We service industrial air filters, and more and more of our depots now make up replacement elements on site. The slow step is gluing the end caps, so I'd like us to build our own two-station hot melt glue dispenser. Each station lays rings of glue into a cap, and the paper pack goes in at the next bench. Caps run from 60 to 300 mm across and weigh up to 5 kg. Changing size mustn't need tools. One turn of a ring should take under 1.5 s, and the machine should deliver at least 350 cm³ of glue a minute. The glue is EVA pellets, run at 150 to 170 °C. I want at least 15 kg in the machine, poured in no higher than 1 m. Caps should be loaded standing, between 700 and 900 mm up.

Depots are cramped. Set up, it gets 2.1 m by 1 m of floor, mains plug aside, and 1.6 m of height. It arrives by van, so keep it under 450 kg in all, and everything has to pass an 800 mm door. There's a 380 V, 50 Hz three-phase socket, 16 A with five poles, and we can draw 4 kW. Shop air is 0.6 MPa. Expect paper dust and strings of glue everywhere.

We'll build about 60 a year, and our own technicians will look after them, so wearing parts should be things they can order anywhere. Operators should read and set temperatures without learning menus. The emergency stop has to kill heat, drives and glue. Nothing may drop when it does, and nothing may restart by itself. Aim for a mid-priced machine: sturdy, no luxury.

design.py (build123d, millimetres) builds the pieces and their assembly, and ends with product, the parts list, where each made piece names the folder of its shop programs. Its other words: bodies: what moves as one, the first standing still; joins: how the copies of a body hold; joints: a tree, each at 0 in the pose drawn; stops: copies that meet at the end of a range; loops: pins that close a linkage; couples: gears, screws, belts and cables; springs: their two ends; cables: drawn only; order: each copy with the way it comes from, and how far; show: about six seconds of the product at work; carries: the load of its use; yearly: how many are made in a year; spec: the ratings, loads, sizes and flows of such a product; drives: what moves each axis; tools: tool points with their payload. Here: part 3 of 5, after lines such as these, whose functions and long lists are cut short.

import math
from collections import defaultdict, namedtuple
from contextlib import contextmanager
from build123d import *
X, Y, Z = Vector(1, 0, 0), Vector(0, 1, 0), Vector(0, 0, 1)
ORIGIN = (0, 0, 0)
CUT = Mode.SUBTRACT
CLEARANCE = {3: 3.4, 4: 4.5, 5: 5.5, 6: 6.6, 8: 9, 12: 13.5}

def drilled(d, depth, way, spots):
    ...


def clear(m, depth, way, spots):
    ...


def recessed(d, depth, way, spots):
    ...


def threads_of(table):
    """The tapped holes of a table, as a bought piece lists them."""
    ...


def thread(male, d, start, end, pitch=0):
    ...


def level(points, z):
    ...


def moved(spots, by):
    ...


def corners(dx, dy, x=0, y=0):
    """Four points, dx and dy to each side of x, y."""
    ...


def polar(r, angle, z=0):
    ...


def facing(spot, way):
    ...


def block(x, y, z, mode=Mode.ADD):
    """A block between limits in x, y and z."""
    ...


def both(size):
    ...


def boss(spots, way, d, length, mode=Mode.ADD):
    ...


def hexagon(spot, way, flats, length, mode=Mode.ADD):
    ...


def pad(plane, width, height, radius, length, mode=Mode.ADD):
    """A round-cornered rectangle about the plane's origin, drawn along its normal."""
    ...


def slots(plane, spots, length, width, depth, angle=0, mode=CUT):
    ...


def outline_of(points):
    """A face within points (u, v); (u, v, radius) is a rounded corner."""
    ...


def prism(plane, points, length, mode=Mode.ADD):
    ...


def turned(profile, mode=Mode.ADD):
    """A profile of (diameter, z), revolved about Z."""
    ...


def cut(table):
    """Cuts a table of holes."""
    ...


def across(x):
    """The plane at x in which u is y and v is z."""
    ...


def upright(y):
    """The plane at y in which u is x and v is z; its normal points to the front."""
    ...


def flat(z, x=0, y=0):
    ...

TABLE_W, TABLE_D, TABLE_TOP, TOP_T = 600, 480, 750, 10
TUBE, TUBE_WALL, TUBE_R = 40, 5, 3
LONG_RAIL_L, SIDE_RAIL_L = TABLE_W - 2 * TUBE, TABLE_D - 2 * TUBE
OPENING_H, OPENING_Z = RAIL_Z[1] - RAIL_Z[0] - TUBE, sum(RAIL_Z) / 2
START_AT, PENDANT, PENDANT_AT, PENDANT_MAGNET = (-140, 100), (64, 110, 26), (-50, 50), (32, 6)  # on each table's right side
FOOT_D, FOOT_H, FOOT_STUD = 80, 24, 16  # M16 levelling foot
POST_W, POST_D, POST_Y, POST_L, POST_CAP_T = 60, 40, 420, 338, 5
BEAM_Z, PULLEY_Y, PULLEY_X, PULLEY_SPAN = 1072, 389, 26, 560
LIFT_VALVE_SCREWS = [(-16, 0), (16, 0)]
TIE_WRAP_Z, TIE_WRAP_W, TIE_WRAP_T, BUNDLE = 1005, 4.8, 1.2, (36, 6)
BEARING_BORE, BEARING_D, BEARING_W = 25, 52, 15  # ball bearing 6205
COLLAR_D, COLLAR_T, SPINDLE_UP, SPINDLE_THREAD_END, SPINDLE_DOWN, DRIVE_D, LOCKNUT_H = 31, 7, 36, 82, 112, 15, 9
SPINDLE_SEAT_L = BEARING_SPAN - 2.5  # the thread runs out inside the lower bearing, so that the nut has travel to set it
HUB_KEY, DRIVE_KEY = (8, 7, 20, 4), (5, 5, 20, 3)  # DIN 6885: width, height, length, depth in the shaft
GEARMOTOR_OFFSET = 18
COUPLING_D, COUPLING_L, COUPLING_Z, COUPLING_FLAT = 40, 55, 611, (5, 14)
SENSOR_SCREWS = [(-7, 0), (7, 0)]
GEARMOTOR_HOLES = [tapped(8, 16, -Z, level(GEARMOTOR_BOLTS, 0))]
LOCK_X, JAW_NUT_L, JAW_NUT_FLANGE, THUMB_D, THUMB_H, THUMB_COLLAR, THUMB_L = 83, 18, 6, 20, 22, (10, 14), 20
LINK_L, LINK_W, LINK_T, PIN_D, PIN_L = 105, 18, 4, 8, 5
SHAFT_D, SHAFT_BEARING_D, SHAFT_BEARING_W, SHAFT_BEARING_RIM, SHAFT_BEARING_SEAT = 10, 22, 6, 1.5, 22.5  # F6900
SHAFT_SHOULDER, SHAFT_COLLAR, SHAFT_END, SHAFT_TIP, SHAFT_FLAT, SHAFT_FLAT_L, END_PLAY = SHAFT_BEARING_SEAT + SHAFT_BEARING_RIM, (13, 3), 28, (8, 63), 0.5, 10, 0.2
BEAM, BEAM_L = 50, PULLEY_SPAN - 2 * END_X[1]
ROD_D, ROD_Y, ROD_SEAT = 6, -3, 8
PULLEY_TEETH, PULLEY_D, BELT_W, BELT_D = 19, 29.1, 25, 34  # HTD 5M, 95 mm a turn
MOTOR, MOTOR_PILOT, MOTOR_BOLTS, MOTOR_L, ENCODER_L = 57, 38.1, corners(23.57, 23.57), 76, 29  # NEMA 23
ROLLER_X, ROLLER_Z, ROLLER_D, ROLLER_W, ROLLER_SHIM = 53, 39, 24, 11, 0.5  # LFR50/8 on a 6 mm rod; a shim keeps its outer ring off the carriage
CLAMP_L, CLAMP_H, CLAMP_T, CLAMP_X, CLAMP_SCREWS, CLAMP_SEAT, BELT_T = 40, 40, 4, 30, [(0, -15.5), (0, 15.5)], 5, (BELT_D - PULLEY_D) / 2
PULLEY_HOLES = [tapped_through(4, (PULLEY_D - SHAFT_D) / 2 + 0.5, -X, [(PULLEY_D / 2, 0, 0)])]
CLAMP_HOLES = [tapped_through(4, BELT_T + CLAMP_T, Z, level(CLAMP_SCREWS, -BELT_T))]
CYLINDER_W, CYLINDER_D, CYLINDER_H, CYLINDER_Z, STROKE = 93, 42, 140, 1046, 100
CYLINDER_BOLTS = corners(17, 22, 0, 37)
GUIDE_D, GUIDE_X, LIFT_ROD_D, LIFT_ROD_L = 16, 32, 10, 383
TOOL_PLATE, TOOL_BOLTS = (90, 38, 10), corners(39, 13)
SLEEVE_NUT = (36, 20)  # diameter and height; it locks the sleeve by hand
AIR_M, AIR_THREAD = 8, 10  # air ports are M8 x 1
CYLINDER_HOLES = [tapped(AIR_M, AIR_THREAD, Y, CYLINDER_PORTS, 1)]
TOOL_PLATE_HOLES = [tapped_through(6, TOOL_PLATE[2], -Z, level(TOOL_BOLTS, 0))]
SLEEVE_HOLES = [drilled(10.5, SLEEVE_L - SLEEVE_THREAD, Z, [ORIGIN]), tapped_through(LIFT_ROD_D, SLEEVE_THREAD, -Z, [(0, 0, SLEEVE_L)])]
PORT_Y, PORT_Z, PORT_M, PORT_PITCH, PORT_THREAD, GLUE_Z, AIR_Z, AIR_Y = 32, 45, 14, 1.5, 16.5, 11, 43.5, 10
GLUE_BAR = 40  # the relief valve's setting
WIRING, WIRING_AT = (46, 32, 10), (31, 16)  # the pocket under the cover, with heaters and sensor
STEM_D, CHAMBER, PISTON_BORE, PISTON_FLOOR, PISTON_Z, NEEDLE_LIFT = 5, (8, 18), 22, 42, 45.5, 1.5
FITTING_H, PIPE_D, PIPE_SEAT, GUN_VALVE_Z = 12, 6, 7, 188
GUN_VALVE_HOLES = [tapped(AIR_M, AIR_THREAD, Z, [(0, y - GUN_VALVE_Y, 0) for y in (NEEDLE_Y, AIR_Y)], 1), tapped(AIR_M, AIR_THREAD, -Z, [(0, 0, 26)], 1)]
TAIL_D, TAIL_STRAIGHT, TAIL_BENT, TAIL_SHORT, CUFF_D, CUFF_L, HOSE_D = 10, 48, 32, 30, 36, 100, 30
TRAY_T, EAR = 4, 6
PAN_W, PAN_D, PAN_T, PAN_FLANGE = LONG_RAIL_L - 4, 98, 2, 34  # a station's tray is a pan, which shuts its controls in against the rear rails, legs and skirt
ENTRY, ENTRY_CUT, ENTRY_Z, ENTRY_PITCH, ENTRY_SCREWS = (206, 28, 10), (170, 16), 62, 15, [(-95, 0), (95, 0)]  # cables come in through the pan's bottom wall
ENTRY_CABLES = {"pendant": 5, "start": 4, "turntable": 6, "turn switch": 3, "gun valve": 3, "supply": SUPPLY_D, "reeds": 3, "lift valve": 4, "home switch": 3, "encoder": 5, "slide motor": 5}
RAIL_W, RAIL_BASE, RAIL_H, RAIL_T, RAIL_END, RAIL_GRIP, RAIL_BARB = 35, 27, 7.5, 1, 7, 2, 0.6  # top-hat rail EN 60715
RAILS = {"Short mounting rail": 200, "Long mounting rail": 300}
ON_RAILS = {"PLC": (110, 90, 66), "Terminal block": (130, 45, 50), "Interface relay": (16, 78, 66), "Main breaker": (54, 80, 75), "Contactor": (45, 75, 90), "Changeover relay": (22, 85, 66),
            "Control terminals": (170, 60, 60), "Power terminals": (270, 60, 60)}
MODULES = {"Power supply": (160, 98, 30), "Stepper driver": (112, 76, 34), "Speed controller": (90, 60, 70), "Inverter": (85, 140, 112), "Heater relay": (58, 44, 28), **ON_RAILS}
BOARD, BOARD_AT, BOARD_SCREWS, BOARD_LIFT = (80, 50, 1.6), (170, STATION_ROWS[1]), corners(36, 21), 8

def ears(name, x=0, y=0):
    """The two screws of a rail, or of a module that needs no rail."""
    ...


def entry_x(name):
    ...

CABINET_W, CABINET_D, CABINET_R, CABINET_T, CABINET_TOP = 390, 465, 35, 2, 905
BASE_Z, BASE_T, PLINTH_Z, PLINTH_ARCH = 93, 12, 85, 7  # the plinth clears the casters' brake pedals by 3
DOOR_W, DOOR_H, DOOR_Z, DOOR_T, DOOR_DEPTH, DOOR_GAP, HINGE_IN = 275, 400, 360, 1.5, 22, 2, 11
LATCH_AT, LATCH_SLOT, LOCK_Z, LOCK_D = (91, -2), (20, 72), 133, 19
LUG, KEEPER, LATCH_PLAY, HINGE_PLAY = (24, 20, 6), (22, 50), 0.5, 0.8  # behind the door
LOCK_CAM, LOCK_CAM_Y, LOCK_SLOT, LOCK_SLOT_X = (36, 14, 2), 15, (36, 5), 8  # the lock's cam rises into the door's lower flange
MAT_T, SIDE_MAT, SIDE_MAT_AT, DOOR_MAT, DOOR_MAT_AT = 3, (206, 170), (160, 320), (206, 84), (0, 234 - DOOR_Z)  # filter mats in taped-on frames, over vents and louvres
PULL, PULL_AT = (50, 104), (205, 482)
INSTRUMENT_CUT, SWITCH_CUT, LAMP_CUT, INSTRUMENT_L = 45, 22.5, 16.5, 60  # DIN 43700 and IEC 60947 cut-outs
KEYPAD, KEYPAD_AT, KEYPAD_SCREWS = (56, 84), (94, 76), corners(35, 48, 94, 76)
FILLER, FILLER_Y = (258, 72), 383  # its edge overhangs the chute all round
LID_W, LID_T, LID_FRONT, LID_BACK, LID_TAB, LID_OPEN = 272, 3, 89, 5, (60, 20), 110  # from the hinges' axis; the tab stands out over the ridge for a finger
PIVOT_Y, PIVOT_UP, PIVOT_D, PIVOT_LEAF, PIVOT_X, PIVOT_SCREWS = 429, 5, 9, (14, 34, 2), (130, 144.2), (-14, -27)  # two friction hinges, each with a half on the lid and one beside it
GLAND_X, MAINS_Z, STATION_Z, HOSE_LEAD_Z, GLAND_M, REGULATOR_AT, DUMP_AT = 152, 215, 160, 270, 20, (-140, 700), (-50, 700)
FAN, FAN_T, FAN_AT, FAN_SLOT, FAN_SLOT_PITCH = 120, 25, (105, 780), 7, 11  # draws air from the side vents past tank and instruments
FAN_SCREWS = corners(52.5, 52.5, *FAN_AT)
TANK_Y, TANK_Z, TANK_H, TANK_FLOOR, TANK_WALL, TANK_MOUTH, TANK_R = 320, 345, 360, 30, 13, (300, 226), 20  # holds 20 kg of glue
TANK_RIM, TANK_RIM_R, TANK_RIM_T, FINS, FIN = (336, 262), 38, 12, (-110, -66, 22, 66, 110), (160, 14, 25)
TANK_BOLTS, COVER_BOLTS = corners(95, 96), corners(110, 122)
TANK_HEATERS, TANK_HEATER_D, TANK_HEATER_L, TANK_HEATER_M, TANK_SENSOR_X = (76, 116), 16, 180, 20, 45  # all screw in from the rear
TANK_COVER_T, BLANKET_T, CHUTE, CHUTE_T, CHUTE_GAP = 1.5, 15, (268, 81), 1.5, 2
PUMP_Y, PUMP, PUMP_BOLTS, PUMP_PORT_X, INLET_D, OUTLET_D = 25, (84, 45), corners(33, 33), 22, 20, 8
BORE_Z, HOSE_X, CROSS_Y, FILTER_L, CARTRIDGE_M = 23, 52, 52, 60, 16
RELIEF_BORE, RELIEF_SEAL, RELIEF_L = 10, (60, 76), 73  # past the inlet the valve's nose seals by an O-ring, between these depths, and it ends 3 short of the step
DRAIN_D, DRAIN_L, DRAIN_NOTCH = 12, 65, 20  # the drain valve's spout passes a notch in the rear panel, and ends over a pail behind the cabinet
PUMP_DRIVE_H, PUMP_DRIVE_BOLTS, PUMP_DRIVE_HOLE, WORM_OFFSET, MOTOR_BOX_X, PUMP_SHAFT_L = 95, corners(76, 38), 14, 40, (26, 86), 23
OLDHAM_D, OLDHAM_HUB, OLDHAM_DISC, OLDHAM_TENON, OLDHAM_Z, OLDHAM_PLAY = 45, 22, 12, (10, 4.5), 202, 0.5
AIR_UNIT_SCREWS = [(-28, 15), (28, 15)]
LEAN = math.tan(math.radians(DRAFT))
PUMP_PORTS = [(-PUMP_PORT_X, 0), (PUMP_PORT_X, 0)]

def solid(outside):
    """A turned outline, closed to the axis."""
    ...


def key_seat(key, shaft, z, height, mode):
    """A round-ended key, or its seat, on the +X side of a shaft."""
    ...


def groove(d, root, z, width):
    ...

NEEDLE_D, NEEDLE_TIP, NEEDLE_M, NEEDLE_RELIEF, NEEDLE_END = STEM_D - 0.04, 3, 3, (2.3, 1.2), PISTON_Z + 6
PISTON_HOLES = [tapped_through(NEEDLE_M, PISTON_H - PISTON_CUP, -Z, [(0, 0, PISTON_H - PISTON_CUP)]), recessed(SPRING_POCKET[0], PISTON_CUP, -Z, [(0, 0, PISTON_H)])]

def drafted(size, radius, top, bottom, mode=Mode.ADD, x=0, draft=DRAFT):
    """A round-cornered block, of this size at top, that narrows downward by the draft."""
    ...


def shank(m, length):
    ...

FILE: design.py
def make_flanged_outer_ring():
    with BuildPart() as ring:
        inner = SHAFT_BEARING_RIM - SHAFT_BEARING_W
        turned([(13.9, inner), (SHAFT_BEARING_D, inner), (SHAFT_BEARING_D, 0), (25, 0), (25, SHAFT_BEARING_RIM), (17, SHAFT_BEARING_RIM), (17, 1), (13.9, 1)])
    return ring.part


def make_foot_pad():
    with BuildPart() as foot:
        turned([(0, 0), (FOOT_D, 0), (FOOT_D, 7), (FOOT_D - 8, 16), (FOOT_D - 24, 22), (44, FOOT_H), (0, FOOT_H)])
    return foot.part


def make_foot_stud():
    with BuildPart() as stud:
        turned([(0, FOOT_H), (42, FOOT_H), (38, FOOT_H + 4), (FOOT_STUD, FOOT_H + 7), (FOOT_STUD, 100), (0, 100)])
    return stud.part


def make_thumb_screw():
    collar, height = THUMB_COLLAR
    with BuildPart() as screw:
        turned([*shank(5, THUMB_L), (5, 0), (collar, 0), (collar, height), (THUMB_D - 1, height), (THUMB_D, height + 0.5), (THUMB_D, THUMB_H - 0.5), (THUMB_D - 1, THUMB_H), (0, THUMB_H)])
        with PolarLocations(THUMB_D / 2 + 0.4, 20):
            Cylinder(1, 2 * THUMB_H, mode=CUT)
    return screw.part


# ================================================================ bought drives and fittings
def make_gearmotor():
    with BuildPart() as motor:
        pad(flat(-65, GEARMOTOR_OFFSET), 90, 90, 6, 65)
        boss([(GEARMOTOR_OFFSET, 0, -65)], -Z, 88, 115)
        boss([(GEARMOTOR_OFFSET, 0, -180)], -Z, 92, 32)
        block((GEARMOTOR_OFFSET - 24, GEARMOTOR_OFFSET + 24), (40, 68), (-150, -95))
        boss([ORIGIN], Z, 34, 5)
        boss([(0, 0, 5)], -Z, DRIVE_D + 0.1, 30, CUT)
        cut(GEARMOTOR_HOLES)
    return motor.part


def make_keyed_shaft(low, high, key_z):
    with BuildPart() as shaft:
        boss([(0, 0, low)], Z, DRIVE_D - 0.02, high - low)
        key_seat(DRIVE_KEY, DRIVE_D, key_z, DRIVE_KEY[1], Mode.ADD)
    return shaft.part


def make_jaw_coupling():
    with BuildPart() as coupling:
        turned([(DRIVE_D, 0), (COUPLING_D, 0), *groove(COUPLING_D, COUPLING_D - 3, COUPLING_L / 2, 14), (COUPLING_D, COUPLING_L), (DRIVE_D, COUPLING_L)])
        block((0, DRIVE_D / 2 + 2.3), both(DRIVE_KEY[0]), (0, COUPLING_L), CUT)
        block((-COUPLING_D / 2, COUPLING_FLAT[0] - COUPLING_D / 2), both(COUPLING_D), (0, COUPLING_FLAT[1]), CUT)
    return coupling.part


def make_oldham_hub():
    width, height = OLDHAM_TENON
    with BuildPart() as hub:
        boss([ORIGIN], Z, OLDHAM_D, OLDHAM_HUB + height)
        for s in (-1, 1):
            block(both(OLDHAM_D), (s * width / 2, s * OLDHAM_D), (OLDHAM_HUB, OLDHAM_HUB + height), CUT)
        boss([ORIGIN], Z, DRIVE_D, OLDHAM_HUB, CUT)
        block((0, DRIVE_D / 2 + 2.3), both(DRIVE_KEY[0]), (0, OLDHAM_HUB), CUT)
    return hub.part


def make_oldham_disc():
    width, depth = OLDHAM_TENON[0] + 0.06, OLDHAM_TENON[1] + OLDHAM_PLAY
    with BuildPart() as disc:
        boss([ORIGIN], Z, OLDHAM_D, OLDHAM_DISC)
        block(both(OLDHAM_D), both(width), (0, depth), CUT)
        block(both(width), both(OLDHAM_D), (OLDHAM_DISC - depth, OLDHAM_DISC), CUT)
    return disc.part


def make_proximity_switch():
    with BuildPart() as switch:
        block((-14, 14), (-10, 7), (0, 14))
        boss(level(SENSOR_SCREWS, 0), Z, CLEARANCE[3], 14, CUT)
    return switch.part


def make_slide_motor():
    with BuildPart() as motor:
        pad(Plane.XY, MOTOR, MOTOR, 3, MOTOR_L)
        pad(flat(MOTOR_L), MOTOR - 2, MOTOR - 2, 3, 1.5)
        pad(flat(MOTOR_L + 1.5), MOTOR, MOTOR, 3, ENCODER_L - 1.5)
        chamfer(motor.edges().group_by(Axis.Z)[-1], 2)
        for x, y in corners(MOTOR / 2, MOTOR / 2):
            pad(flat(5, x, y), 18.5, 18.5, 4.5, MOTOR_L + ENCODER_L, CUT)
        boss([ORIGIN], -Z, MOTOR_PILOT, 1.6)
        boss([(0, MOTOR / 2, z) for z in (MOTOR_L - 14, MOTOR_L + 14)], Y, 11, 7)
        boss(level(MOTOR_BOLTS, 0), Z, 5, 5, CUT)
        boss([(0, 0, -2)], Z, SHAFT_TIP[0] + 0.1, 30, CUT)
    return motor.part


def make_rod(d, low, high):
    with BuildPart() as rod:
        turned([(0, low), (d - 0.8, low), (d, low + 0.4), (d, high - 0.4), (d - 0.8, high), (0, high)])
    return rod.part


def make_shaft_coupling():
    with BuildPart() as coupling:
        turned([(SHAFT_TIP[0], 0), (25, 0), *groove(25, 22, 17, 9), (25, 34), (SHAFT_TIP[0], 34)])
        boss([(7.5, -13, z) for z in (6, 28)], Y, 5.5, 7, CUT)
    return coupling.part


def make_pulley():
    with BuildPart() as pulley:
        boss([(0, 0, -13)], Z, PULLEY_D, 26)
        with PolarLocations(PULLEY_D / 2 - 0.5, PULLEY_TEETH, 180 / PULLEY_TEETH):
            Cylinder(1.6, 26, mode=CUT)
        for way in (Z, -Z):
            boss([way * 13], way, 35, 1)
            boss([way * 14], way, 16, 1)
        boss([(0, 0, -15)], Z, SHAFT_D, 30, CUT)
        cut(PULLEY_HOLES)
    return pulley.part


def make_belt():
    with BuildPart() as belt:
        for d, mode in ((BELT_D, Mode.ADD), (PULLEY_D, CUT)):
            slots(flat(-BELT_W / 2), [(PULLEY_SPAN / 2, 0)], PULLEY_SPAN + d, d, BELT_W, mode=mode)
    return belt.part


def make_belt_clamp():
    with BuildPart() as clamp:
        block(both(CLAMP_L), both(CLAMP_H), (-BELT_T, CLAMP_T))
        block(both(CLAMP_L), both(BELT_W + 0.6), (-BELT_T, 0), CUT)
        cut(CLAMP_HOLES)
    return clamp.part


def make_roller():
    with BuildPart() as roller:
        turned([(14.1, 0), (ROLLER_D, 0), (ROLLER_D, ROLLER_W), (14.1, ROLLER_W)])
        with Locations((0, 0, ROLLER_W / 2)):
            Torus(ROLLER_Z - BEAM / 2, ROD_D / 2, mode=CUT)
    return roller.part


def make_cylinder_body():
    with BuildPart() as body:
        block(both(CYLINDER_W), both(CYLINDER_D), (0, CYLINDER_H))
        chamfer(body.edges().filter_by(Axis.Z), 2)
        for x in (-37, -26, -6, 7):
            block((x - 1.5, x + 1.5), (-CYLINDER_D / 2, 3 - CYLINDER_D / 2), (0, CYLINDER_H), CUT)
        boss([ORIGIN], Z, LIFT_ROD_D + 0.06, CYLINDER_H, CUT)
        boss([(x, 0, 0) for x in (-GUIDE_X, GUIDE_X)], Z, GUIDE_D + 0.06, CYLINDER_H, CUT)
        spots = [(x, -CYLINDER_D / 2, z) for x, z in CYLINDER_BOLTS]
        cut([clear(5, CYLINDER_D, Y, spots), recessed(9.5, 8, Y, spots), *CYLINDER_HOLES])
    return body.part


def make_cylinder_rods():
    with BuildPart() as rods:
        pad(flat(-TOOL_PLATE[2]), *TOOL_PLATE[:2], 2, TOOL_PLATE[2])
        boss([(x, 0, 0) for x in (-GUIDE_X, GUIDE_X)], Z, GUIDE_D, CYLINDER_H + 20)
        boss([ORIGIN], Z, LIFT_ROD_D, LIFT_ROD_L)
        cut(TOOL_PLATE_HOLES)
    return rods.part


def make_air_elbow():
    with BuildPart() as elbow:
        boss([ORIGIN], -Z, AIR_M, AIR_M)
        hexagon(ORIGIN, Z, 12, 4)
        boss([(0, 0, 4)], Z, 12, 13)
        boss([(0, 0, 11)], X, 11, 22)
        boss([(0, 0, -AIR_M)], Z, 4, AIR_M + 12, CUT)
        boss([(0, 0, 11)], X, 6, 22, CUT)
    return elbow.part


def make_pipe_fitting():
    with BuildPart() as fitting:
        boss([ORIGIN], -Z, AIR_M, AIR_M)
        hexagon(ORIGIN, Z, 12, 4)
        boss([(0, 0, 4)], Z, 9, 1.5)
        hexagon((0, 0, 5.5), Z, 11, FITTING_H - 5.5)
        boss([(0, 0, -AIR_M)], Z, 4, FITTING_H + AIR_M, CUT)
        boss([(0, 0, FITTING_H)], -Z, PIPE_D, PIPE_SEAT, CUT)
    return fitting.part


def make_gun_valve():
    with BuildPart() as valve:
        pad(Plane.XY, 30, 42, 2, 26)
        cut(GUN_VALVE_HOLES)
    return valve.part


def make_gun_valve_coil():
    with BuildPart() as coil:
        block((15, 23), (-12, 12), (1, 25))
        pad(Plane((23, 0, 12), x_dir=Y, z_dir=X), 24, 28, 4, 22)
        pad(flat(-24, 30), 30, 24, 5, 22)
    return coil.part


def make_gun_valve_cap():
    with BuildPart() as cap:
        pad(Plane((-15, 0, 13), x_dir=Y, z_dir=-X), 22, 22, 3, 16)
    return cap.part


def make_lift_valve():
    with BuildPart() as valve:
        pad(Plane.XY, 66, 30, 3, 24)
        boss([(-33, y, 12) for y in (-10, 0, 10)], -X, 9, 10)
        boss([(0, -21, 12)], Y, 11, 42)  # supply and exhaust
        boss(level(LIFT_VALVE_SCREWS, 0), Z, CLEARANCE[4], 24, CUT)
    return valve.part


def make_cable_tie():
    """Round a post and the leads behind it."""
    back = POST_D / 2 + BUNDLE[1]
    half = [(POST_W / 2, -POST_D / 2, TUBE_R), (POST_W / 2, POST_D / 2, TUBE_R), (BUNDLE[0] / 2, back, TUBE_R)]
    inside = outline_of(half + [(-x, y, r) for x, y, r in half[::-1]])
    with BuildPart() as tie:
        extrude(offset(inside, TIE_WRAP_T, mode=Mode.PRIVATE), TIE_WRAP_W, dir=Z)
        extrude(inside, TIE_WRAP_W, dir=Z, mode=CUT)
        block((-4, 4), (back + 0.5, back + 6), (-1, TIE_WRAP_W + 1))
    return tie.part


def make_cartridge(d, length):
    """A heater or sensor, with the sleeve on its leads."""
    with BuildPart() as cartridge:
        boss([ORIGIN], -Z, d, length)
        boss([ORIGIN], Z, d - 1.5, WIRING[2] - 0.1)
    return cartridge.part


def make_stud_sensor(m, stud, d, height):
    with BuildPart() as sensor:
        boss([ORIGIN], -Z, m, stud)
        hexagon(ORIGIN, Z, d, 3)
        boss([(0, 0, 3)], Z, d - 1, height - 3)
    return sensor.part


def make_port_plug():
    with BuildPart() as plug:
        boss([ORIGIN], -Z, PORT_M, PORT_M)
        turned([(0, 0), (19, 0), (19, 7), (17, 8), (0, 8)])
        hexagon((0, 0, 8), -Z, 6, 6, CUT)
    return plug.part


def make_hose_nipple():
    with BuildPart() as nipple:
        boss([ORIGIN], -Z, PORT_M, PORT_M)
        hexagon(ORIGIN, Z, 17, 9)
        boss([(0, 0, 9)], Z, PORT_M, 11)
        boss([(0, 0, -PORT_M)], Z, 6, PORT_M + 20, CUT)
    return nipple.part


def tail_end(angle):
    """Where a hose's cuff begins, from its port."""
    return Pos(0, 0, TAIL_STRAIGHT) * Rot(0, angle, 0) * Pos(0, 0, TAIL_BENT) if angle else Pos(0, 0, TAIL_SHORT)


def make_hose_tail(angle):
    end = Plane(tail_end(angle))
    with BuildPart() as tail:
        with BuildLine() as path:
            FilletPolyline((0, 0, 20), (0, 0, TAIL_STRAIGHT), end.origin, radius=20)
        with BuildSketch(flat(20)):
            Circle(TAIL_D / 2)
            Circle(3, mode=CUT)
        sweep(path=path.line)
        hexagon((0, 0, 11), Z, 18, 13)
        hexagon(end.origin, -end.z_dir, 17, 16)
        cut([drilled(PORT_M, 9, Z, [(0, 0, 11)]), drilled(6, 14, Z, [(0, 0, 11)]), drilled(6, 17, -end.z_dir, [end.origin])])
    return tail.part


def make_straight_hose_tail():
    with BuildPart() as tail:
        hexagon((0, 0, 11), Z, 18, 13)
        boss([(0, 0, 11)], Z, PORT_M, TAIL_SHORT - 11)
        cut([drilled(PORT_M, 9, Z, [(0, 0, 11)]), drilled(6, TAIL_SHORT, Z, [ORIGIN])])
    return tail.part


def make_hose_cuff():
    with BuildPart() as cuff:
        turned([(6, 0), (CUFF_D - 8, 0), (CUFF_D, 6), *groove(CUFF_D, CUFF_D - 2, 28, 4), *groove(CUFF_D, CUFF_D - 2, 70, 4), (CUFF_D, CUFF_L - 8), (HOSE_D, CUFF_L), (6, CUFF_L)])
    return cuff.part


def make_hose_plug():
    with BuildPart() as plug:
        turned([(0, 0), (12, 0), (14, 8), (21, 12), (21, 34), (24, 35), *groove(24, 21, 42, 3), (28, 47), (28, 68), (22, 72), (20, 84), (0, 84)])
    return plug.part


def make_control_module(name):
    width, height, depth = MODULES[name]
    with BuildPart() as module:
        if name in ON_RAILS:  # its sprung catches snap under the rail's lips
            pad(flat(RAIL_H - RAIL_GRIP), width, height, 2, depth - RAIL_H + RAIL_GRIP)
            block(both(width), both(RAIL_W), (RAIL_H - RAIL_T, RAIL_H), CUT)
            block(both(width), both(RAIL_W - 2 * RAIL_BARB), (0, RAIL_H), CUT)
        else:
            pad(Plane.XY, width, height, 2, depth)
            pad(Plane.XY, width + 4 * EAR, 14, 3, 2)
            boss(level(ears(name), 0), Z, CLEARANCE[4], 2, CUT)
        block(both(width), (-height / 2, 8 - height / 2), (depth - 8, depth), CUT)  # the terminals' ledge
    return module.part


def make_mounting_rail(name):
    half = [(RAIL_BASE / 2, 0), (RAIL_BASE / 2, RAIL_H - RAIL_T), (RAIL_W / 2, RAIL_H - RAIL_T), (RAIL_W / 2, RAIL_H), (RAIL_BASE / 2 - RAIL_T, RAIL_H), (RAIL_BASE / 2 - RAIL_T, RAIL_T)]
    with BuildPart() as rail:
        prism(across(-RAILS[name] / 2), half + [(-y, z) for y, z in half[::-1]], RAILS[name])
        boss(level(ears(name), 0), Z, CLEARANCE[4], RAIL_T, CUT)
    return rail.part


def make_cable_entry():
    with BuildPart() as entry:
        pad(Plane.XY, *ENTRY[:2], 4, ENTRY[2])
        for name, d in ENTRY_CABLES.items():
            boss([(entry_x(name), 0, 0)], Z, d, ENTRY[2], CUT)
        boss(level(ENTRY_SCREWS, 0), Z, CLEARANCE[4], ENTRY[2], CUT)
    return entry.part


def make_teach_pendant():
    width, height, depth = PENDANT
    with BuildPart() as pendant:
        pad(Plane.XY, width, height, 8, depth)
        boss([ORIGIN], Z, *PENDANT_MAGNET, CUT)
        block((-24, 24), (14, 44), (depth - 0.6, depth), CUT)
        for x in (-18, 0, 18):
            for y in (0, -18, -36):
                pad(flat(depth, x, y), 13, 12, 2, 1)
    return pendant.part


def make_pendant_magnet():
    with BuildPart() as magnet:
        boss([ORIGIN], Z, *PENDANT_MAGNET)
    return magnet.part


def make_standoff():
    with BuildPart() as standoff:
        hexagon(ORIGIN, Z, 5.5, BOARD_LIFT)
        boss([ORIGIN], -Z, 3, 5)
        boss([(0, 0, BOARD_LIFT)], -Z, 3, 6, CUT)
    return standoff.part


# ================================================================ bought parts of the melter
WHEEL_D, WHEEL_W, CASTER_TRAIL, CASTER_STEM = 75, 28, 24, 15


def make_caster_fork(brake=False):
    with BuildPart() as fork:
        boss([ORIGIN], Z, 12, CASTER_STEM)
        boss([ORIGIN], -Z, 52, 14)
        axle = WHEEL_D / 2 - BASE_Z
        for x in (-WHEEL_W / 2 - 4, WHEEL_W / 2 + 1):
            prism(across(x), [(18, -14), (-18, -14), (-CASTER_TRAIL - 16, axle - 12, 9), (14 - CASTER_TRAIL, axle - 12, 9)], 3)
        boss([(-WHEEL_W / 2 - 7, -CASTER_TRAIL, axle)], X, 10, WHEEL_W + 14)
        if brake:  # the pedal of a rear caster
            prism(across(-WHEEL_W / 2), [(-20, -11), (-55, -11), (-80, -24), (-80, -27), (-55, -14), (-20, -14)], WHEEL_W)
    return fork.part


def make_caster_wheel():
    with BuildPart() as wheel:
        half = WHEEL_W / 2
        turned([(10.1, -half), (WHEEL_D - 12, -half), (WHEEL_D - 3, 3 - half), (WHEEL_D, 8 - half), (WHEEL_D, half - 8), (WHEEL_D - 3, half - 3), (WHEEL_D - 12, half), (10.1, half)])
    return wheel.part


def make_pump_gearmotor():
    with BuildPart() as drive:
        pad(Plane.XY, 176, 104, 10, 8)
        pad(flat(8), 100, 100, 12, PUMP_DRIVE_H - 8)
        axis = (WORM_OFFSET, -50, 67)
        boss([(WORM_OFFSET, 45, 67)], -Y, 48, 95)
        boss([axis], -Y, 90, 22)
        boss(moved([axis], Y * -22), -Y, 124, 190)
        block(MOTOR_BOX_X, (-160, -90), (105, 136))
        boss(level(PUMP_DRIVE_BOLTS, 0), Z, PUMP_DRIVE_HOLE, 8, CUT)
        boss([(0, 0, PUMP_DRIVE_H)], -Z, DRIVE_D + 0.1, 40, CUT)
    return drive.part


def make_gear_pump():
    with BuildPart() as pump:
        size, height = PUMP
        pad(flat(-height), size, size, 8, height)
        boss(level(PUMP_BOLTS, 0), -Z, CLEARANCE[6], height, CUT)
        boss(level(PUMP_PORTS[:1], 0), -Z, INLET_D, 12, CUT)
        boss(level(PUMP_PORTS[1:], 0), -Z, OUTLET_D, 12, CUT)
        block(both(2 * PUMP_PORT_X), (-3, 3), (-12, -6), CUT)  # the way round the gears
        boss([(0, 0, -height)], Z, DRIVE_D + 0.1, 25, CUT)
    return pump.part


def make_screw_in(m, nose, length, flats, head):
    """A cartridge that screws into a port."""
    with BuildPart() as cartridge:
        boss([ORIGIN], -Z, nose, length)
        boss([ORIGIN], -Z, m, m)
        hexagon(ORIGIN, Z, flats, 8)
        boss([(0, 0, 8)], Z, 12, head - 8)
    return cartridge.part


def make_glue_filter():
    with BuildPart() as cartridge:
        add(make_screw_in(CARTRIDGE_M, 10, FILTER_L, 19, 10))
        boss([(0, 0, -FILTER_L)], Z, 7, FILTER_L - CARTRIDGE_M, CUT)
        slots(across(-5), [(0, -(FILTER_L + CARTRIDGE_M) / 2)], FILTER_L - CARTRIDGE_M - 6, 4, 10, 90)  # the mesh's windows
    return cartridge.part


RELIEF_RING_AT = (RELIEF_SEAL[0] + RELIEF_L + 1) / 2


def make_relief_valve():
    land = RELIEF_BORE - 0.06
    with BuildPart() as cartridge:
        add(make_screw_in(CARTRIDGE_M, RELIEF_BORE - 1, RELIEF_SEAL[0] + 1, 19, 10))
        turned(solid([(land - 1, -RELIEF_L), (land, 0.5 - RELIEF_L), *groove(land, 7.5, -RELIEF_RING_AT, 2), (land, -RELIEF_SEAL[0] - 1)]))
    return cartridge.part


def make_drain_valve():
    with BuildPart() as valve:
        boss([ORIGIN], -Z, PORT_M, PORT_M)
        hexagon(ORIGIN, Z, 19, 24)
        boss([(0, 0, 13)], Y, 7, 15)  # its stem, turned by a key
        boss([ORIGIN], Z, DRAIN_D, DRAIN_L)
        hexagon((0, 0, DRAIN_L), Z, 14, 9)  # the cap on its outlet
    return valve.part


def make_fan():
    with BuildPart() as fan:
        pad(Plane.XY, FAN, FAN, 6, FAN_T)
        boss([ORIGIN], Z, FAN - 4, FAN_T, CUT)
        boss([ORIGIN], Z, 46, FAN_T)
        with Locations((0, 0, 1.5)), PolarLocations(FAN / 4, 4, 45):
            Box(FAN / 2, 6, 3)
        with Locations((0, 0, FAN_T / 2 + 1)), PolarLocations(37, 7):
            Box(36, 24, 1.5, rotation=(35, 0, 0))
        boss(moved(level(FAN_SCREWS, 0), -Vector(FAN_AT)), Z, CLEARANCE[4], FAN_T, CUT)
    return fan.part


JACKET_Z, JACKET_T = (TANK_FLOOR + 6, TANK_H - TANK_RIM_T - 4), 9


def make_tank_jacket():
    with BuildPart() as jacket:
        wall = TANK_WALL - (TANK_H - JACKET_Z[1]) * LEAN
        for more, mode in ((wall + JACKET_T, Mode.ADD), (wall, CUT)):
            drafted([size + 2 * more for size in TANK_MOUTH], TANK_R + more, *JACKET_Z[::-1], mode)
    return jacket.part


def make_cover_blanket():
    with BuildPart() as blanket:
        pad(Plane.XY, *TANK_RIM, TANK_RIM_R, BLANKET_T)
        block(both(CHUTE[0] + 1), [FILLER_Y - TANK_Y + y for y in both(CHUTE[1] + 1)], (0, BLANKET_T), CUT)
        boss(level(COVER_BOLTS, 0), Z, 11, 4, CUT)
    return blanket.part


def make_pivot_half(drop):
    """Half a friction hinge about the X axis; its leaf's underside lies drop under the axis."""
    width, length, t = PIVOT_LEAF
    with BuildPart() as half:
        boss([(-width / 2, 0, 0)], X, PIVOT_D, width)
        block(both(width), (-length, 0), (-drop, t - drop))
        boss([(0, y, -drop) for y in PIVOT_SCREWS], Z, CLEARANCE[3], t, CUT)
    return half.part


def make_instrument():
    with BuildPart() as instrument:
        pad(Plane.XY, 48, 48, 2, 7)
        chamfer(instrument.edges().group_by(Axis.Z)[-1], 1)
        block(both(INSTRUMENT_CUT - 0.4), both(INSTRUMENT_CUT - 0.4), (-INSTRUMENT_L, 0))
        block((-19, 19), (-8, 19), (6.5, 7), CUT)
        boss([(x, -16, 7) for x in (-15, -5, 5, 15)], Z, 5.5, 0.8)
    return instrument.part


def make_instrument_clip():
    with BuildPart() as clip:
        pad(flat(-12), 52, 52, 2, 12)
        block(both(INSTRUMENT_CUT - 0.4), both(INSTRUMENT_CUT - 0.4), (-12, 0), CUT)
    return clip.part


def make_keypad():
    with BuildPart() as keypad:
        block(both(KEYPAD[0] - 0.6), both(KEYPAD[1] - 0.6), (-18, 0))
        pad(Plane.XY, KEYPAD[0] + 4, KEYPAD[1] + 4, 2, 7)
        pad(Plane.XY, 79, 105, 4, 1.5)
        boss(moved(level(KEYPAD_SCREWS, 0), -Vector(KEYPAD_AT)), Z, CLEARANCE[3], 1.5, CUT)
        block((-22, 22), (18, 36), (6.4, 7), CUT)
        boss([(17, 3, 7)], Z, 13, 9)
        for x, y in [(-18, 3), (-2, 3), *[(x, y) for x in (-18, 0, 18) for y in (-15, -31)]]:
            pad(flat(7, x, y), 12, 8, 2, 1)
    return keypad.part


def switch_body(d, bezel):
    boss([ORIGIN], -Z, d, 14)
    boss([(0, 0, -14)], -Z, d - 3, 30)
    turned([(0, 0), (bezel, 0), (bezel, 5), (bezel - 3, 8), (0, 8)])


def make_selector():
    with BuildPart() as selector:
        switch_body(22, 30)
        slots(flat(8), [(0, 0)], 27, 8, 14, 120, Mode.ADD)
    return selector.part


def make_key_switch():
    with BuildPart() as switch:
        switch_body(22, 30)
        boss([(0, 0, 8)], Z, 20, 7)
    return switch.part


def make_switch_key():
    with BuildPart() as key:
        prism(across(-1), [(-4, 15), (4, 15), (4, 21), (12, 25, 4), (12, 42, 8), (-12, 42, 8), (-12, 25, 4), (-4, 21)], 2)
        boss([(-1, 0, 36)], X, 5, 2, CUT)
    return key.part


def make_stop_button():
    with BuildPart() as button:
        switch_body(22, 28)
        turned([(0, 8), (18, 8), (18, 12), (32, 13), (32, 18), (26, 21), (14, 22.5), (0, 23)])
    return button.part


def make_start_button():
    with BuildPart() as button:
        switch_body(22, 28)
        boss([(0, 0, 8)], -Z, 21, 1.5, CUT)  # its face lies in a collar, against a chance knock
    return button.part


def make_lamp():
    with BuildPart() as lamp:
        switch_body(16, 22)
        turned([(0, 8), (17, 8), (14, 12), (0, 13)])
    return lamp.part


LOCK_L = LOCK_CAM_Y - 2


def make_panel_lock():
    with BuildPart() as lock:
        boss([ORIGIN], -Z, LOCK_D, LOCK_L)
        boss([(0, 0, -LOCK_L)], Z, 8.1, 7, CUT)
        turned([(0, 0), (24, 0), (24, 2), (20, 4), (13, 4), (13, 3), (0, 3)])
        block((-1, 1), (-4, 4), (-4, 3), CUT)
    return lock.part


def make_lock_cam():
    reach, width, t = LOCK_CAM
    with BuildPart() as cam:
        boss([(0, 0, -LOCK_CAM_Y)], Z, 8, LOCK_CAM_Y - LOCK_L + 7)
        slots(flat(-LOCK_CAM_Y - t / 2), [(0, (reach - width / 2) / 2)], reach + width / 2, width, t, 90, Mode.ADD)
    return cam.part


LATCH_AXIS_Y = 22


def make_latch():
    with BuildPart() as latch:
        slots(Plane.XY, [(0, 0)], 92, 28, 4, 90, Mode.ADD)
        slots(flat(3), [(0, 0)], 80, 19, 1, 90)
        slots(flat(3), [(0, 8)], 58, 15, 2.5, 90, Mode.ADD)
        boss([(0, -30, 3)], Z, 14, 2)
        block(both(LATCH_SLOT[0] - 0.4), both(LATCH_SLOT[1] - 0.4), (-16, 0))
        boss([(0, LATCH_AXIS_Y, -16)], Z, 10.1, 14, CUT)
    return latch.part


def make_latch_cam():
    with BuildPart() as cam:
        back = -DOOR_DEPTH - CABINET_T - LATCH_PLAY
        boss([(0, 0, back)], Z, 10, -back - 2)
        slots(flat(back - 3), [(18, 0)], 52, 16, 3, mode=Mode.ADD)
    return cam.part


def make_side_pull():
    with BuildPart() as pull:
        pad(Plane.XY, PULL[0] + 12, PULL[1] + 12, 8, 2)
        pad(flat(-16), PULL[0] - 0.3, PULL[1] - 0.3, 4, 16)
        for s in (-1, 1):  # barbs that catch behind the sheet
            prism(upright(20), [(s * (PULL[0] / 2 + x), z) for x, z in ((-1, -CABINET_T), (0.6, -CABINET_T), (-0.15, -7), (-1, -7))], 40)
        pad(flat(-14), PULL[0] - 5, PULL[1] - 5, 3, 16, CUT)
    return pull.part

def make_filter_mat(size):
    with BuildPart() as mat:
        pad(Plane.XY, *size, 4, MAT_T)
        pad(flat(MAT_T - 1), size[0] - 12, size[1] - 12, 2, 1, CUT)  # within the frame
    return mat.part


def make_gland():
    with BuildPart() as gland:
        boss([ORIGIN], -Z, GLAND_M, 10)
        hexagon(ORIGIN, Z, 24, 5)
        turned([(0, 5), (22, 5), (22, 20), (16, 26), (0, 26)])
        boss([(0, 0, -10)], Z, 12, 36, CUT)
    return gland.part


PLUG_D, PLUG_L = 62, 140


def make_mains_plug():
    with BuildPart() as plug:
        turned([(0, 0), (22, 0), (30, 25), (PLUG_D - 8, 40), (PLUG_D - 8, 95), (PLUG_D, 97), (PLUG_D, 103), (56, 103), (56, PLUG_L), (51, PLUG_L), (51, 104), (0, 104)])
        boss([polar(13, a, 104) for a in range(0, 360, 72)], Z, 5, 35)
    return plug.part


def make_air_regulator():
    with BuildPart() as regulator:
        pad(Plane.XY, 70, 44, 3, 2)
        block((-20, 20), (-20, 20), (2, 44))
        boss([(0, 20, 24)], Y, 30, 38)
        boss([(0, -20, 24)], -Y, 36, 70)
        boss([(0, 0, 44)], Z, 38, 16)
        boss([(-26, 0, 24)], X, 12, 72)
        hexagon((-26, 0, 24), -X, 14, 6)
        boss([(-32, 0, 24)], -X, 10, 20)  # plug for the shop's air hose, ISO 6150 B
        boss(level(AIR_UNIT_SCREWS, 0), Z, CLEARANCE[4], 2, CUT)
    return regulator.part


def make_dump_valve():
    with BuildPart() as valve:
        pad(Plane.XY, 70, 44, 3, 2)
        block((-20, 20), (-20, 20), (2, 44))
        block((-11, 11), (20, 52), (10, 38))  # coil and plug
        boss([(0, -20, 24)], -Y, 16, 34)  # silencer
        boss([(-30, 0, 24)], X, 12, 70)
        boss([(30, 0, 24)], Z, 12, 18)  # the tee at its outlet
        boss(level(AIR_UNIT_SCREWS, 0), Z, CLEARANCE[4], 2, CUT)
    return valve.part


# ================================================================ the pieces: material and finish, or what is bought
CREAM, RED, CHARCOAL = "#d8d5bf paint", "#d8433a paint", "#34383c paint"
S235, DC01, ALU, STAINLESS = "mild steel S235", "steel DC01", "aluminium 6061-T6", "stainless steel 304"
BLACK, BRIGHT = "black plastic", "zinc steel"
SCREWS = {"Cap screw": "ISO4762", "Countersunk screw": "ISO10642", "Button screw": "ISO7380", "Set screw": "ISO4026"}
HOSE = "heated hose 230 V 250 W with Pt100, thermostat and thermal fuse for 220 C, PTFE core of 8 bore, swivel ends, supply plug and gun plug"  # its nipples have FKM rings


def made(material, finish, threads=None):
    return {"material": material, "finish": finish, **({"threads": threads} if threads else {})}


def bought(name, finish=BRIGHT, grams=0, threads=None, material="steel"):
    return {"bought": name, "finish": finish, "material": material, **({"grams": grams} if grams else {}), **({"threads": threads} if threads else {})}


def stud(m, length, pitch=0):
    return [thread(True, m, ORIGIN, (0, 0, -length), pitch)]


def bore(m, length, pitch=0):
    return [thread(False, m, ORIGIN, (0, 0, length), pitch)]


GEARMOTOR = "speed-controlled gear motor 230 V 120 W, 90 frame, 25:1"
STEPPER = "closed-loop stepper motor NEMA 23, 24 V 4 A, 2 N m, with encoder"
CYLINDER = "guided air cylinder, bore 25, stroke 100, through rod, with two reed switches"
GUN_VALVE = "solenoid valve 5/2, 24 V 3 W"
PUMP_DRIVE = "worm gear motor 380 V 0.37 kW, 20:1"
GEAR_PUMP = "hot melt gear pump, 6 cm3 a turn"
KEYED_SWITCH = "key switch 22 mm, 230 V: off, on, and start with spring return"
FRICTION_HINGE = f"friction hinge 0.3 N m with a stop at {LID_OPEN} degrees"
TEACH_PENDANT = "teach pendant 24 V 2 W with display and jog keys, and a magnet in its back"
CASTER = "swivel caster 75, M12 stem"
LOCK = "cam lock 19 mm with detent"
pieces = {
    **{name: made(S235, CREAM) for name in ("Leg", "Long rail", "Side rail", "Leg plate", "Skirt tab", "Post", "Post foot", "Post cap")},
    **{name: made(DC01, RED) for name in ("Long skirt", "Side skirt", "Switch skirt")}, "Top plate": made(S235, "#69645c steel"),
    "Station tray": made(DC01, BRIGHT), "Valve board": made("FR4", "green plastic"), "Setting block": made(ALU, "aluminium"),
    "Bearing housing": made(S235, "blackened steel"), "Hub": made("steel C45", "blackened steel"), "Pillar": made("free-cutting steel 11SMnPb30", BRIGHT),
    "Spindle": made("steel C45", "steel", [thread(True, BEARING_BORE, (0, 0, -SPINDLE_SEAT_L), (0, 0, -SPINDLE_THREAD_END), 1.5)]),
    "Slinger": made(S235, BRIGHT), "Motor plate": made(S235, BRIGHT), "Coupling guard": made(DC01, BRIGHT), "Platter": made(S235, "nickel"),
    "Jaw": made(ALU, "aluminium"), "Jaw slide": made("brass C360", "nickel"), "Jaw nut": made("brass C360", "nickel"), "Chuck ring": made(S235, BRIGHT), "Chuck link": made(S235, BRIGHT),
    "End housing": made(ALU, "#bcd2d6 aluminium"), "Buffer": made("rubber", "#58c878 rubber"), "Beam": made("aluminium 6063-T6", "aluminium"),
    "Drive shaft": made("steel C45", "steel"), "Idler shaft": made("steel C45", "steel"), "Coupling housing": made(ALU, "aluminium"),
    "Carriage": made(ALU, "#b4ccd2 aluminium"), "Carriage cap": made("acetal (POM)", "#5fd995 plastic"), "Belt pad": made("aluminium 5052-H32", "aluminium"), "Tension block": made(ALU, "aluminium"),
    "Stop sleeve": made("stainless steel 303", "stainless steel", threads_of(SLEEVE_HOLES)), "Gun bracket": made(ALU, "aluminium"), "Insulator": made("PPS-GF40", "#9a9484 plastic"),
    "Gun body": made(ALU, "#5e8c4e aluminium"), "Gun cover": made(ALU, "#23407c aluminium"), "Valve module": made("stainless steel 303", "#98968c steel"), "Air cap": made("brass C360", "brass"),
    "Needle": made("stainless steel 420", "stainless steel", [thread(True, NEEDLE_M, (0, 0, PISTON_Z + NEEDLE_RELIEF[1]), (0, 0, NEEDLE_END))]), "Piston": made("brass C360", "brass", threads_of(PISTON_HOLES)),
    "Seat": made("stainless steel 420", "stainless steel"), "Needle spring": made(STAINLESS, "stainless steel"), "Nozzle bar": made("brass C360", "nickel"), "Nozzle lip": made("brass C360", "nickel"),
    "Air pipe": made(STAINLESS, "stainless steel"),
    **{name: made(DC01, CHARCOAL) for name in ("Cabinet shell", "Console wall", "Console top", "Heat shield", "Lid", "Rear panel", "Gland plate", "Door keeper")},
    **{name: made(S235, CHARCOAL) for name in ("Base plate", "Deck", "Console floor", "Panel ledge", "Hinge lug")},
    "Plinth": made(DC01, "#17181a paint"), "Door": made(DC01, "#f8641c paint"), "Control panel": made(DC01, "#1160d0 paint"),
    "Melter tray": made(S235, BRIGHT), "Tank stand": made(S235, BRIGHT), "Tank spacer": made(STAINLESS, "stainless steel"),
    "Tank": made("aluminium A356", "#4a5048 paint"), "Manifold": made(ALU, "aluminium"),
    **{name: made(STAINLESS, "stainless steel") for name in ("Tank cover", "Chute", "Chute back")},

    "Foot pad": bought("levelling foot M16, pad 80", "black rubber", 110, material="PA6"),
    "Foot stud": bought("levelling foot M16, pad 80", BRIGHT, 170, [thread(True, FOOT_STUD, (0, 0, FOOT_H + 7), (0, 0, 100))]),
    "Foot nut": {"bought": "ISO4035 M16"}, "Roller nut": {"bought": "ISO7040 M8"}, "Fan nut": {"bought": "ISO10511 M4"}, "Sleeve nut": bought("fluted hand nut M10, 36 across, 20 high", "blackened steel", 105, bore(LIFT_ROD_D, SLEEVE_NUT[1])),
    "Washer": bought("heavy washer DIN 7349 M8"), "Roller shim": bought("shim ring DIN 988 8 x 14 x 0.5", "steel"), "Clinch nut M3": {"bought": "CLINCH M3"}, "Clinch nut M4": {"bought": "CLINCH M4"},
    "Spindle bearing outer": {"bought": "BEARING 6205"}, "Spindle bearing inner": {"bought": "BEARING 6205"},
    "Spindle locknut": bought("self-locking nut KMK5, M25 x 1.5", "blackened steel", 35, bore(BEARING_BORE, LOCKNUT_H, 1.5)),
    "Hub key": bought("parallel key DIN 6885 A 8x7x20", "steel"), "Drive key": bought("parallel key DIN 6885 A 5x5x20", "steel"),
    "Gearmotor": bought(GEARMOTOR, "#b9bdc0 paint", 4600, threads_of(GEARMOTOR_HOLES)), "Gearmotor shaft": bought(GEARMOTOR, "steel", 88),
    "Jaw coupling": bought("keyed jaw coupling D40 L55, 21 N m with a spider of 64 Shore D, bores 15, with clamp hubs and a flat", "steel", 380),
    "Oldham hub": bought("steel hub for Oldham coupling D45, 60 N m, bore 15, keyed, with clamp screw", "blackened steel", 255),
    "Oldham disc": bought("bronze disc for Oldham coupling D45, 60 N m, 250 C, 1 mm of offset", "brass", 125, material="phosphor bronze"),
    "Proximity switch": bought("inductive proximity switch 24 V, 5 mm", "#8a8d90 plastic", 30, material="PBT-GF30"),
    "Shoulder screw": bought("shoulder screw 8 x 5, M6", "blackened steel", 9, [thread(True, 6, (0, 0, -PIN_L), (0, 0, -PIN_L - 8))]),
    "Thumb screw": bought(f"knurled thumb screw M5 x {THUMB_L}, head {THUMB_D} on a high collar", "stainless steel", 30, stud(5, THUMB_L), "stainless steel"),
    "Pulley bearing outer": bought("flanged ball bearing F6900-2RS", "steel", 7), "Pulley bearing inner": bought("flanged ball bearing F6900-2RS", "steel", 3),
    "Pulley": bought("timing pulley HTD 5M, 19 teeth, bore 10", "aluminium", 45, threads_of(PULLEY_HOLES), "aluminium"),
    "Shaft clip": {**bought("circlip DIN 471 10 x 1", "blackened steel", 0.4), "flexible": True}, "Bearing plug": bought("ribbed push-in plug 25.5", "#bcd2d6 plastic", 1, material="LDPE"),
    "Belt": bought("toothed belt HTD 5M, 25 wide, steel cord", "#33383f rubber", 120, material="rubber"),
    "Belt clamp": bought("belt clamp plate HTD 5M, 25 wide", "steel", 58, threads_of(CLAMP_HOLES)),
    "Guide rod": bought("hardened and ground guide rod 6 h6", "chrome", 110),
    "Roller": bought("track roller LFR50/8 for a 6 mm rod", "steel", 16), "Roller inner": bought("track roller LFR50/8 for a 6 mm rod", "steel", 8),
    "Shaft coupling": bought("clamp jaw coupling D25 L34, bores 8", "aluminium", 35, material="aluminium"),
    "Slide motor": bought(STEPPER, "#2c2f35 paint", 1250), "Slide motor shaft": bought(STEPPER, "steel", 19),
    "Cylinder body": bought(CYLINDER, "#dfe6e8 aluminium", 1250, threads_of(CYLINDER_HOLES), "aluminium"),
    "Cylinder rods": bought(CYLINDER, "chrome", 1000, [*threads_of(TOOL_PLATE_HOLES), thread(True, LIFT_ROD_D, (0, 0, LIFT_ROD_L - 110), (0, 0, LIFT_ROD_L))]),
    "Stop cushion": bought("urethane washer 10 x 22 x 3", "#e8dcd0 plastic", 1, material="TPU"),
    "Air elbow": bought("push-in elbow with flow control, M8 x 1 with seal, for 6 mm tube", BLACK, 12, stud(AIR_M, AIR_M, 1), "brass"),
    "Pipe fitting": bought("compression fitting M8 x 1 with FKM seal, for 6 mm pipe", "nickel", 12, stud(AIR_M, AIR_M, 1), "brass"),
    "Gun valve": bought(GUN_VALVE, "#e6dfcc aluminium", 90, threads_of(GUN_VALVE_HOLES), "aluminium"),
    "Gun valve coil": bought(GUN_VALVE, BLACK, 70, material="PA6"), "Gun valve cap": bought(GUN_VALVE, BLACK, 10, material="PA6"),
    "Lift valve": bought("solenoid valve 5/2 with pilot check and a through port for the supply, 24 V 3 W", "#2b2b30 plastic", 160, material="aluminium"),
    "Gun heater": bought("cartridge heater 8 x 48, 230 V 170 W", "stainless steel", 15), "Gun sensor": bought("temperature sensor Pt100, 4 x 15", "stainless steel", 1.5),
    "Gun cut-out": bought("thermostat with thermal fuse, 230 V, 220 C, M4 stud", "brass", 6, stud(4, 5)),
    "Port plug": bought("screw plug M14 x 1.5 with FKM seal", "nickel", 28, stud(PORT_M, PORT_M, PORT_PITCH)),
    "Taper plug": bought("taper plug DIN 906 M8 x 1, coated with sealant for 200 C", "nickel", 2.5, stud(8, 8, 1)),
    "Lead ferrule": bought("knurled crimp ferrule for 6 mm armoured lead", "stainless steel", 1.9, material="stainless steel"),
    "Hose nipple": bought(HOSE, "nickel", 30, stud(PORT_M, PORT_M, PORT_PITCH)), "Steep hose tail": bought(HOSE, "nickel", 70), "Shallow hose tail": bought(HOSE, "nickel", 70), "Straight hose tail": bought(HOSE, "nickel", 25),
    "Hose cuff": bought(HOSE, "#1d1f24 rubber", 150, material="silicone"), "Hose plug": bought(HOSE, "#4d5a34 paint", 70, material="aluminium"),
    **{name: {"bought": f"ORING {size} FKM", "material": "rubber FKM"} for name, size in (("Stem ring", "3x1.2"), ("Piston ring", "18.8x1.8"), ("Cap ring", "23x1"), ("Seat ring", "8x1.5"), ("Port ring", "4x1.5"), ("Inlet ring", "20x2"), ("Relief ring", "7.5x1.5"))},
    "Power supply": bought("power supply 230 V to 24 V 6.5 A", "aluminium", 480), "PLC": bought("PLC 24 V, 8 inputs, 6 outputs with pulse output, analogue output and pendant port", "#d8d8d0 plastic", 400, material="ABS V0"),
    "Stepper driver": bought("closed-loop stepper driver 24 V 6 A", BLACK, 280, material="ABS V0"), "Speed controller": bought("motor speed controller 230 V 120 W", "#3a3d40 plastic", 300, material="ABS V0"),
    "Terminal block": bought("terminal block with fuses and earth, 400 V 16 A", "#9aa0a4 plastic", 150, material="PA6 V0"),
    "Control terminals": bought("terminal block of 2 control fuses and 27 double-deck terminals with earth, 400 V 16 A", "#9aa0a4 plastic", 380, material="PA6 V0"),
    "Power terminals": bought("terminal block of 10 fuses and 30 double-deck terminals with earth, 400 V 16 A", "#9aa0a4 plastic", 620, material="PA6 V0"),
    **{name: bought(f"top-hat rail EN 60715 35 x 7.5, {length} long") for name, length in RAILS.items()},
    "Interface relay": bought("interface relay in its socket, coil 230 V, contact 24 V 6 A", "#3f6fa8 plastic", 60, material="PA6 V0"),
    "Changeover relay": bought("cyclic timing relay for a rail, 230 V, changeover contact 24 V 6 A", "#3f6fa8 plastic", 80, material="PA6 V0"),
    "Cable entry": bought("split cable gland frame with eleven grommets that grip their cables", BLACK, 55, material="PA6 V0"),
    "Start button": bought("push button 22 mm with collar, 24 V", "#2f8f4e plastic", 45, stud(22, 14, 1), "PA6 V0"),
    "Teach pendant": bought(TEACH_PENDANT, "#3d3f42 plastic", 150, material="ABS V0"), "Pendant magnet": bought(TEACH_PENDANT, "nickel", 22, material="ferrite magnet"),
    "Main breaker": bought("circuit breaker, 3 poles, 400 V 16 A", "white plastic", 330, material="PA6 V0"), "Contactor": bought("contactor 400 V 12 A with holding contact, coil 230 V", "#d8d8d0 plastic", 350, material="PA6 V0"),
    "Inverter": bought("inverter 380 V 0.4 kW", "#3a3d40 plastic", 1100, material="ABS V0"), "Heater relay": bought("solid-state relay 230 V 25 A", BLACK, 110, material="PBT-GF30 V0"),
    "Standoff": bought("standoff M3 x 8, male and female", "brass", 2, [*stud(3, 5), thread(False, 3, (0, 0, BOARD_LIFT), (0, 0, BOARD_LIFT - 6))], "brass"),
    "Caster fork": bought(CASTER, BRIGHT, 300, [thread(True, 12, ORIGIN, (0, 0, CASTER_STEM))]), "Caster wheel": bought(CASTER, "#55504f plastic", 130, material="TPU"),
    "Braked caster fork": bought(f"{CASTER}, with brake", BRIGHT, 340, [thread(True, 12, ORIGIN, (0, 0, CASTER_STEM))]),
    "Braked caster wheel": bought(f"{CASTER}, with brake", "#55504f plastic", 130, material="TPU"),
    "Fan": bought("axial fan 120 x 25, 230 V 15 W, 100 m3/h, with plug", BLACK, 330, material="aluminium"),
    "Pump gearmotor": bought(PUMP_DRIVE, "#3f6fa8 paint", 9200), "Pump gearmotor shaft": bought(PUMP_DRIVE, "steel", 95),
    "Gear pump": bought(GEAR_PUMP, "steel", 2200), "Pump shaft": bought(GEAR_PUMP, "steel", 75),
    "Tank heater": bought("screw-in cartridge heater 16 x 180, 230 V 500 W", "stainless steel", 230, stud(TANK_HEATER_M, TANK_HEATER_M, 1.5)),
    "Tank sensor": bought("temperature sensor Pt100, M6", "stainless steel", 12, stud(6, 10)), "Tank cut-out": bought("thermostat with thermal fuse, 230 V 16 A, 220 C, M6 stud", "brass", 14, stud(6, 10)),
    "Glue filter": bought("sprung glue filter cartridge, 50 mesh, M16 x 1.5 with FKM seal", "stainless steel", 60, stud(CARTRIDGE_M, CARTRIDGE_M, 1.5)),
    "Relief valve": bought(f"relief valve cartridge {GLUE_BAR} bar, M16 x 1.5 with FKM seal", "stainless steel", 80, stud(CARTRIDGE_M, CARTRIDGE_M, 1.5)),
    "Drain valve": bought("glue drain valve M14 x 1.5 with FKM seal, for 200 C, with capped spout", "nickel", 85, stud(PORT_M, PORT_M, PORT_PITCH)),
    "Tank jacket": bought("glass wool jacket, foil faced", "#d9cf9a plastic", 400, material="glass wool felt"),
    "Cover blanket": bought("glass wool blanket, foil faced", "#d9cf9a plastic", 110, material="glass wool felt"),
    "Hinge foot": bought(FRICTION_HINGE, BLACK, 12, material="zinc"), "Hinge leaf": bought(FRICTION_HINGE, BLACK, 12, material="zinc"),
    "Temperature controller": bought("temperature controller 48 x 48, 230 V, for Pt100, with alarm contact", "#1e2024 plastic", 150, material="PC V0"), "Timer": bought("digital timer 48 x 48, 230 V", "#7d8484 plastic", 140, material="PC V0"),
    "Instrument clip": bought("panel clip for a 45 x 45 cut-out", "white plastic", 6, material="PC V0"), "Keypad": bought("inverter keypad with display and dial", "#3d3f42 plastic", 80, material="ABS V0"),
    "Selector": bought("selector switch 22 mm, 230 V", BLACK, 50, stud(22, 14, 1), "PA6 V0"), "Stop button": bought("latching emergency stop button 22 mm, 230 V", "#a3161f plastic", 55, stud(22, 14, 1), "PA6 V0"),
    "Key switch": bought(KEYED_SWITCH, BLACK, 70, stud(22, 14, 1), "PA6 V0"), "Switch key": bought(KEYED_SWITCH, "nickel", 8),
    "Ready lamp": bought("pilot lamp 16 mm, 230 V 1 W", "white plastic", 15, stud(16, 14, 1), "PC V0"),
    "Switch nut": bought("panel nut M22 x 1", BLACK, 3, bore(22, 5, 1), "PA6"), "Lamp nut": bought("panel nut M16 x 1", BLACK, 2, bore(16, 8, 1), "PA6"),
    "Panel lock": bought(LOCK, "chrome", 28, stud(LOCK_D, LOCK_L, 1), "zinc"), "Lock cam": bought(LOCK, BRIGHT, 11), "Lock nut": bought("panel nut M19 x 1", BRIGHT, 6, bore(LOCK_D, 4, 1)),
    "Latch": bought("flush swing-handle latch with detent and clamp bracket", "chrome", 130, material="zinc"), "Latch cam": bought("flush swing-handle latch with detent and clamp bracket", BRIGHT, 35),
    "Side pull": bought("recessed pull 62 x 116", "#202226 plastic", 35, material="ABS"),
    "Side filter mat": bought("filter mat 206 x 170, to pull out of a self-adhesive frame", BLACK, 60, material="ABS"), "Door filter mat": bought("filter mat 206 x 84, to pull out of a self-adhesive frame", BLACK, 40, material="ABS"),
    "Gland": bought("cable gland M20 x 1.5", BLACK, 12, stud(GLAND_M, 10, 1.5), "PA6"), "Gland nut": bought("gland nut M20 x 1.5", BLACK, 3, bore(GLAND_M, 5, 1.5), "PA6"),
    "Cable tie": {**bought("cable tie 4.8 x 250", BLACK, 1.5, material="PA6"), "flexible": True},
    "Earth stud": bought("weld stud M4 x 10 with earth tag, toothed washer and nut", BRIGHT, 3), "Earth screw": {"bought": "ISO4762 M4x8"}, "Cover earth screw": {"bought": "ISO4762 M3x4"},
    "Cable saddle": bought("saddle clamp for 8 mm cable", BRIGHT, 5), "Mains plug": bought("plug IEC 60309, 400 V 16 A, 5 poles", "#b02a2a plastic", 170, material="PA6 V0"),
    "Air regulator": bought("air filter and regulator with gauge and inlet plug, 0.6 MPa", "#c9ccce paint", 260, material="aluminium"),
    "Dump valve": bought("solenoid dump valve 3/2 with soft start, silencer, earthed plug and outlet tee, 230 V 5 W", "#c9ccce paint", 280, material="aluminium"),
}

# ================================================================ where each copy stands, and the order of assembly
places, bodies, order, cables = defaultdict(list), defaultdict(list, frame=[]), [], []
# Screws in the turntables, slides and guns are set with thread locker.
joins, joints, stops, loops, couples, springs, drives, tools, flows = ([] for _ in range(9))


class Bench:
    """Places copies in a frame of its own, and notes the steps that put them in."""

    def __init__(self, frame, steps, body="frame"):
        self.frame, self.steps, self.body = frame, steps, body

    def at(self, place=Location(), body=None):
        return Bench(self.frame * place, self.steps, body or self.body)

    def point(self, spot):
        return [round(v, 4) for v in (self.frame * Pos(Vector(spot))).position]

    def way(self, way):
        return [round(v, 6) for v in ((self.frame * Pos(Vector(way))).position - self.frame.position).normalized()]

    def copy(self, piece, place=Location(), body=None):
        places[piece].append(self.frame * place)
        name = f"{piece}-{len(places[piece])}"
        bodies[body or self.body].append(name)
        return name

    def step(self, names, way=None, travel=0, then=None, **more):
        """They come from way; then is a further move on the way out."""
        if then:
            more["path"] = [[round(v * move.length, 3) for v in self.way(move)] for move in (way * travel, then)]
        elif way:
            more.update({"from": self.way(way), "travel": travel})
        self.steps.append({"put": list(names), **more})
        return names

    def put(self, piece, place=Location(), way=None, travel=0, body=None, **more):
        return self.step([self.copy(piece, place, body)], way, travel, **more)[0]

    def put_all(self, piece, where, way=None, travel=0, then=None):
        return self.step([self.copy(piece, place) for place in where], way, travel, then)

    def screw_in(self, piece, spots, way, travel, then=None):
        return self.put_all(piece, [facing(spot, -way) for spot in spots], -way, travel, then)

    def screws(self, kind, m, length, spots, way, then=None, travel=0):
        piece = f"{kind} M{m}x{length}"
        pieces[piece] = {"bought": f"{SCREWS[kind]} M{m}x{length}"}
        return self.screw_in(piece, spots, way, travel or length + 6, then)

    @contextmanager
    def group(self, name, way=None, travel=0, then=None):
        """What is built aside first, and then brought here."""
        aside = Bench(self.frame, [], self.body)
        yield aside
        order.append({"group": name, "steps": aside.steps})
        self.step([f"@{name}"], way, travel, then)

    def joint(self, name, kind, on, spot, axis, **more):
        joints.append({"name": name, "type": kind, "on": on, "moves": name, "at": self.point(spot), "axis": self.way(axis), **more})

    def via(self, spot, way=None, body=None):
        """A point of a cable."""
        return [body or self.body, self.point(spot), *([self.way(way)] if way else [])]


def join(how, names, *others):
    joins.extend([name, other, how] for name in ([names] if isinstance(names, str) else names) for other in others)


def ends(joint, limits, pairs):
    stops.extend({"joint": joint, "at": at, "between": list(pair)} for at, pair in zip(limits, pairs))


def weld_stud(bench, spot, way, onto):
    join("weld", bench.put("Earth stud", facing(spot, way), way, 12), onto)


def clinch(bench, m, spots, way, into):
    """Self-clinching nuts, standing on the side that way points to."""
    join("press", bench.put_all(f"Clinch nut M{m}", [facing(spot, way) for spot in spots], way, 5), into)


def fit_modules(tray, sheet, rails, modules, earth):
    weld_stud(tray, (*earth, 0), Z, sheet)
    rows = {y: tray.put(name, Pos(x, y, 0), Z, 20) for name, x, y in rails}
    tray.screws("Cap screw", 4, 6, level([spot for rail in rails for spot in ears(*rail)], RAIL_T), -Z, travel=PAN_D + 10)
    for name, x, y in modules:
        module = tray.put(name, Pos(x, y, 0), Z, PAN_D + 10)
        if name in ON_RAILS:
            join("snap", module, rows[y])
    tray.screws("Cap screw", 4, 6, level([spot for module in modules for spot in ears(*module)], 2), -Z, travel=PAN_D + 10)


SIDES = {"front": (Plane((TABLE_W / 2, 0, OPENING_Z), X, -Y), LONG_RAIL_L), "rear": (Plane((TABLE_W / 2, TABLE_D, OPENING_Z), -X, Y), LONG_RAIL_L),
         "left": (Plane((0, TABLE_D / 2, OPENING_Z), -Y, -X), SIDE_RAIL_L), "right": (Plane((TABLE_W, TABLE_D / 2, OPENING_Z), Y, X), SIDE_RAIL_L)}
LEGS = corners((TABLE_W - TUBE) / 2, (TABLE_D - TUBE) / 2, TABLE_W / 2, TABLE_D / 2)
SKIRTS = {"front": "Long skirt", "rear": "Long skirt", "left": "Side skirt", "right": "Switch skirt"}
ON_TRAY = Plane((TABLE_W / 2, TABLE_D - TUBE - PAN_D, OPENING_Z), -X, Y).location
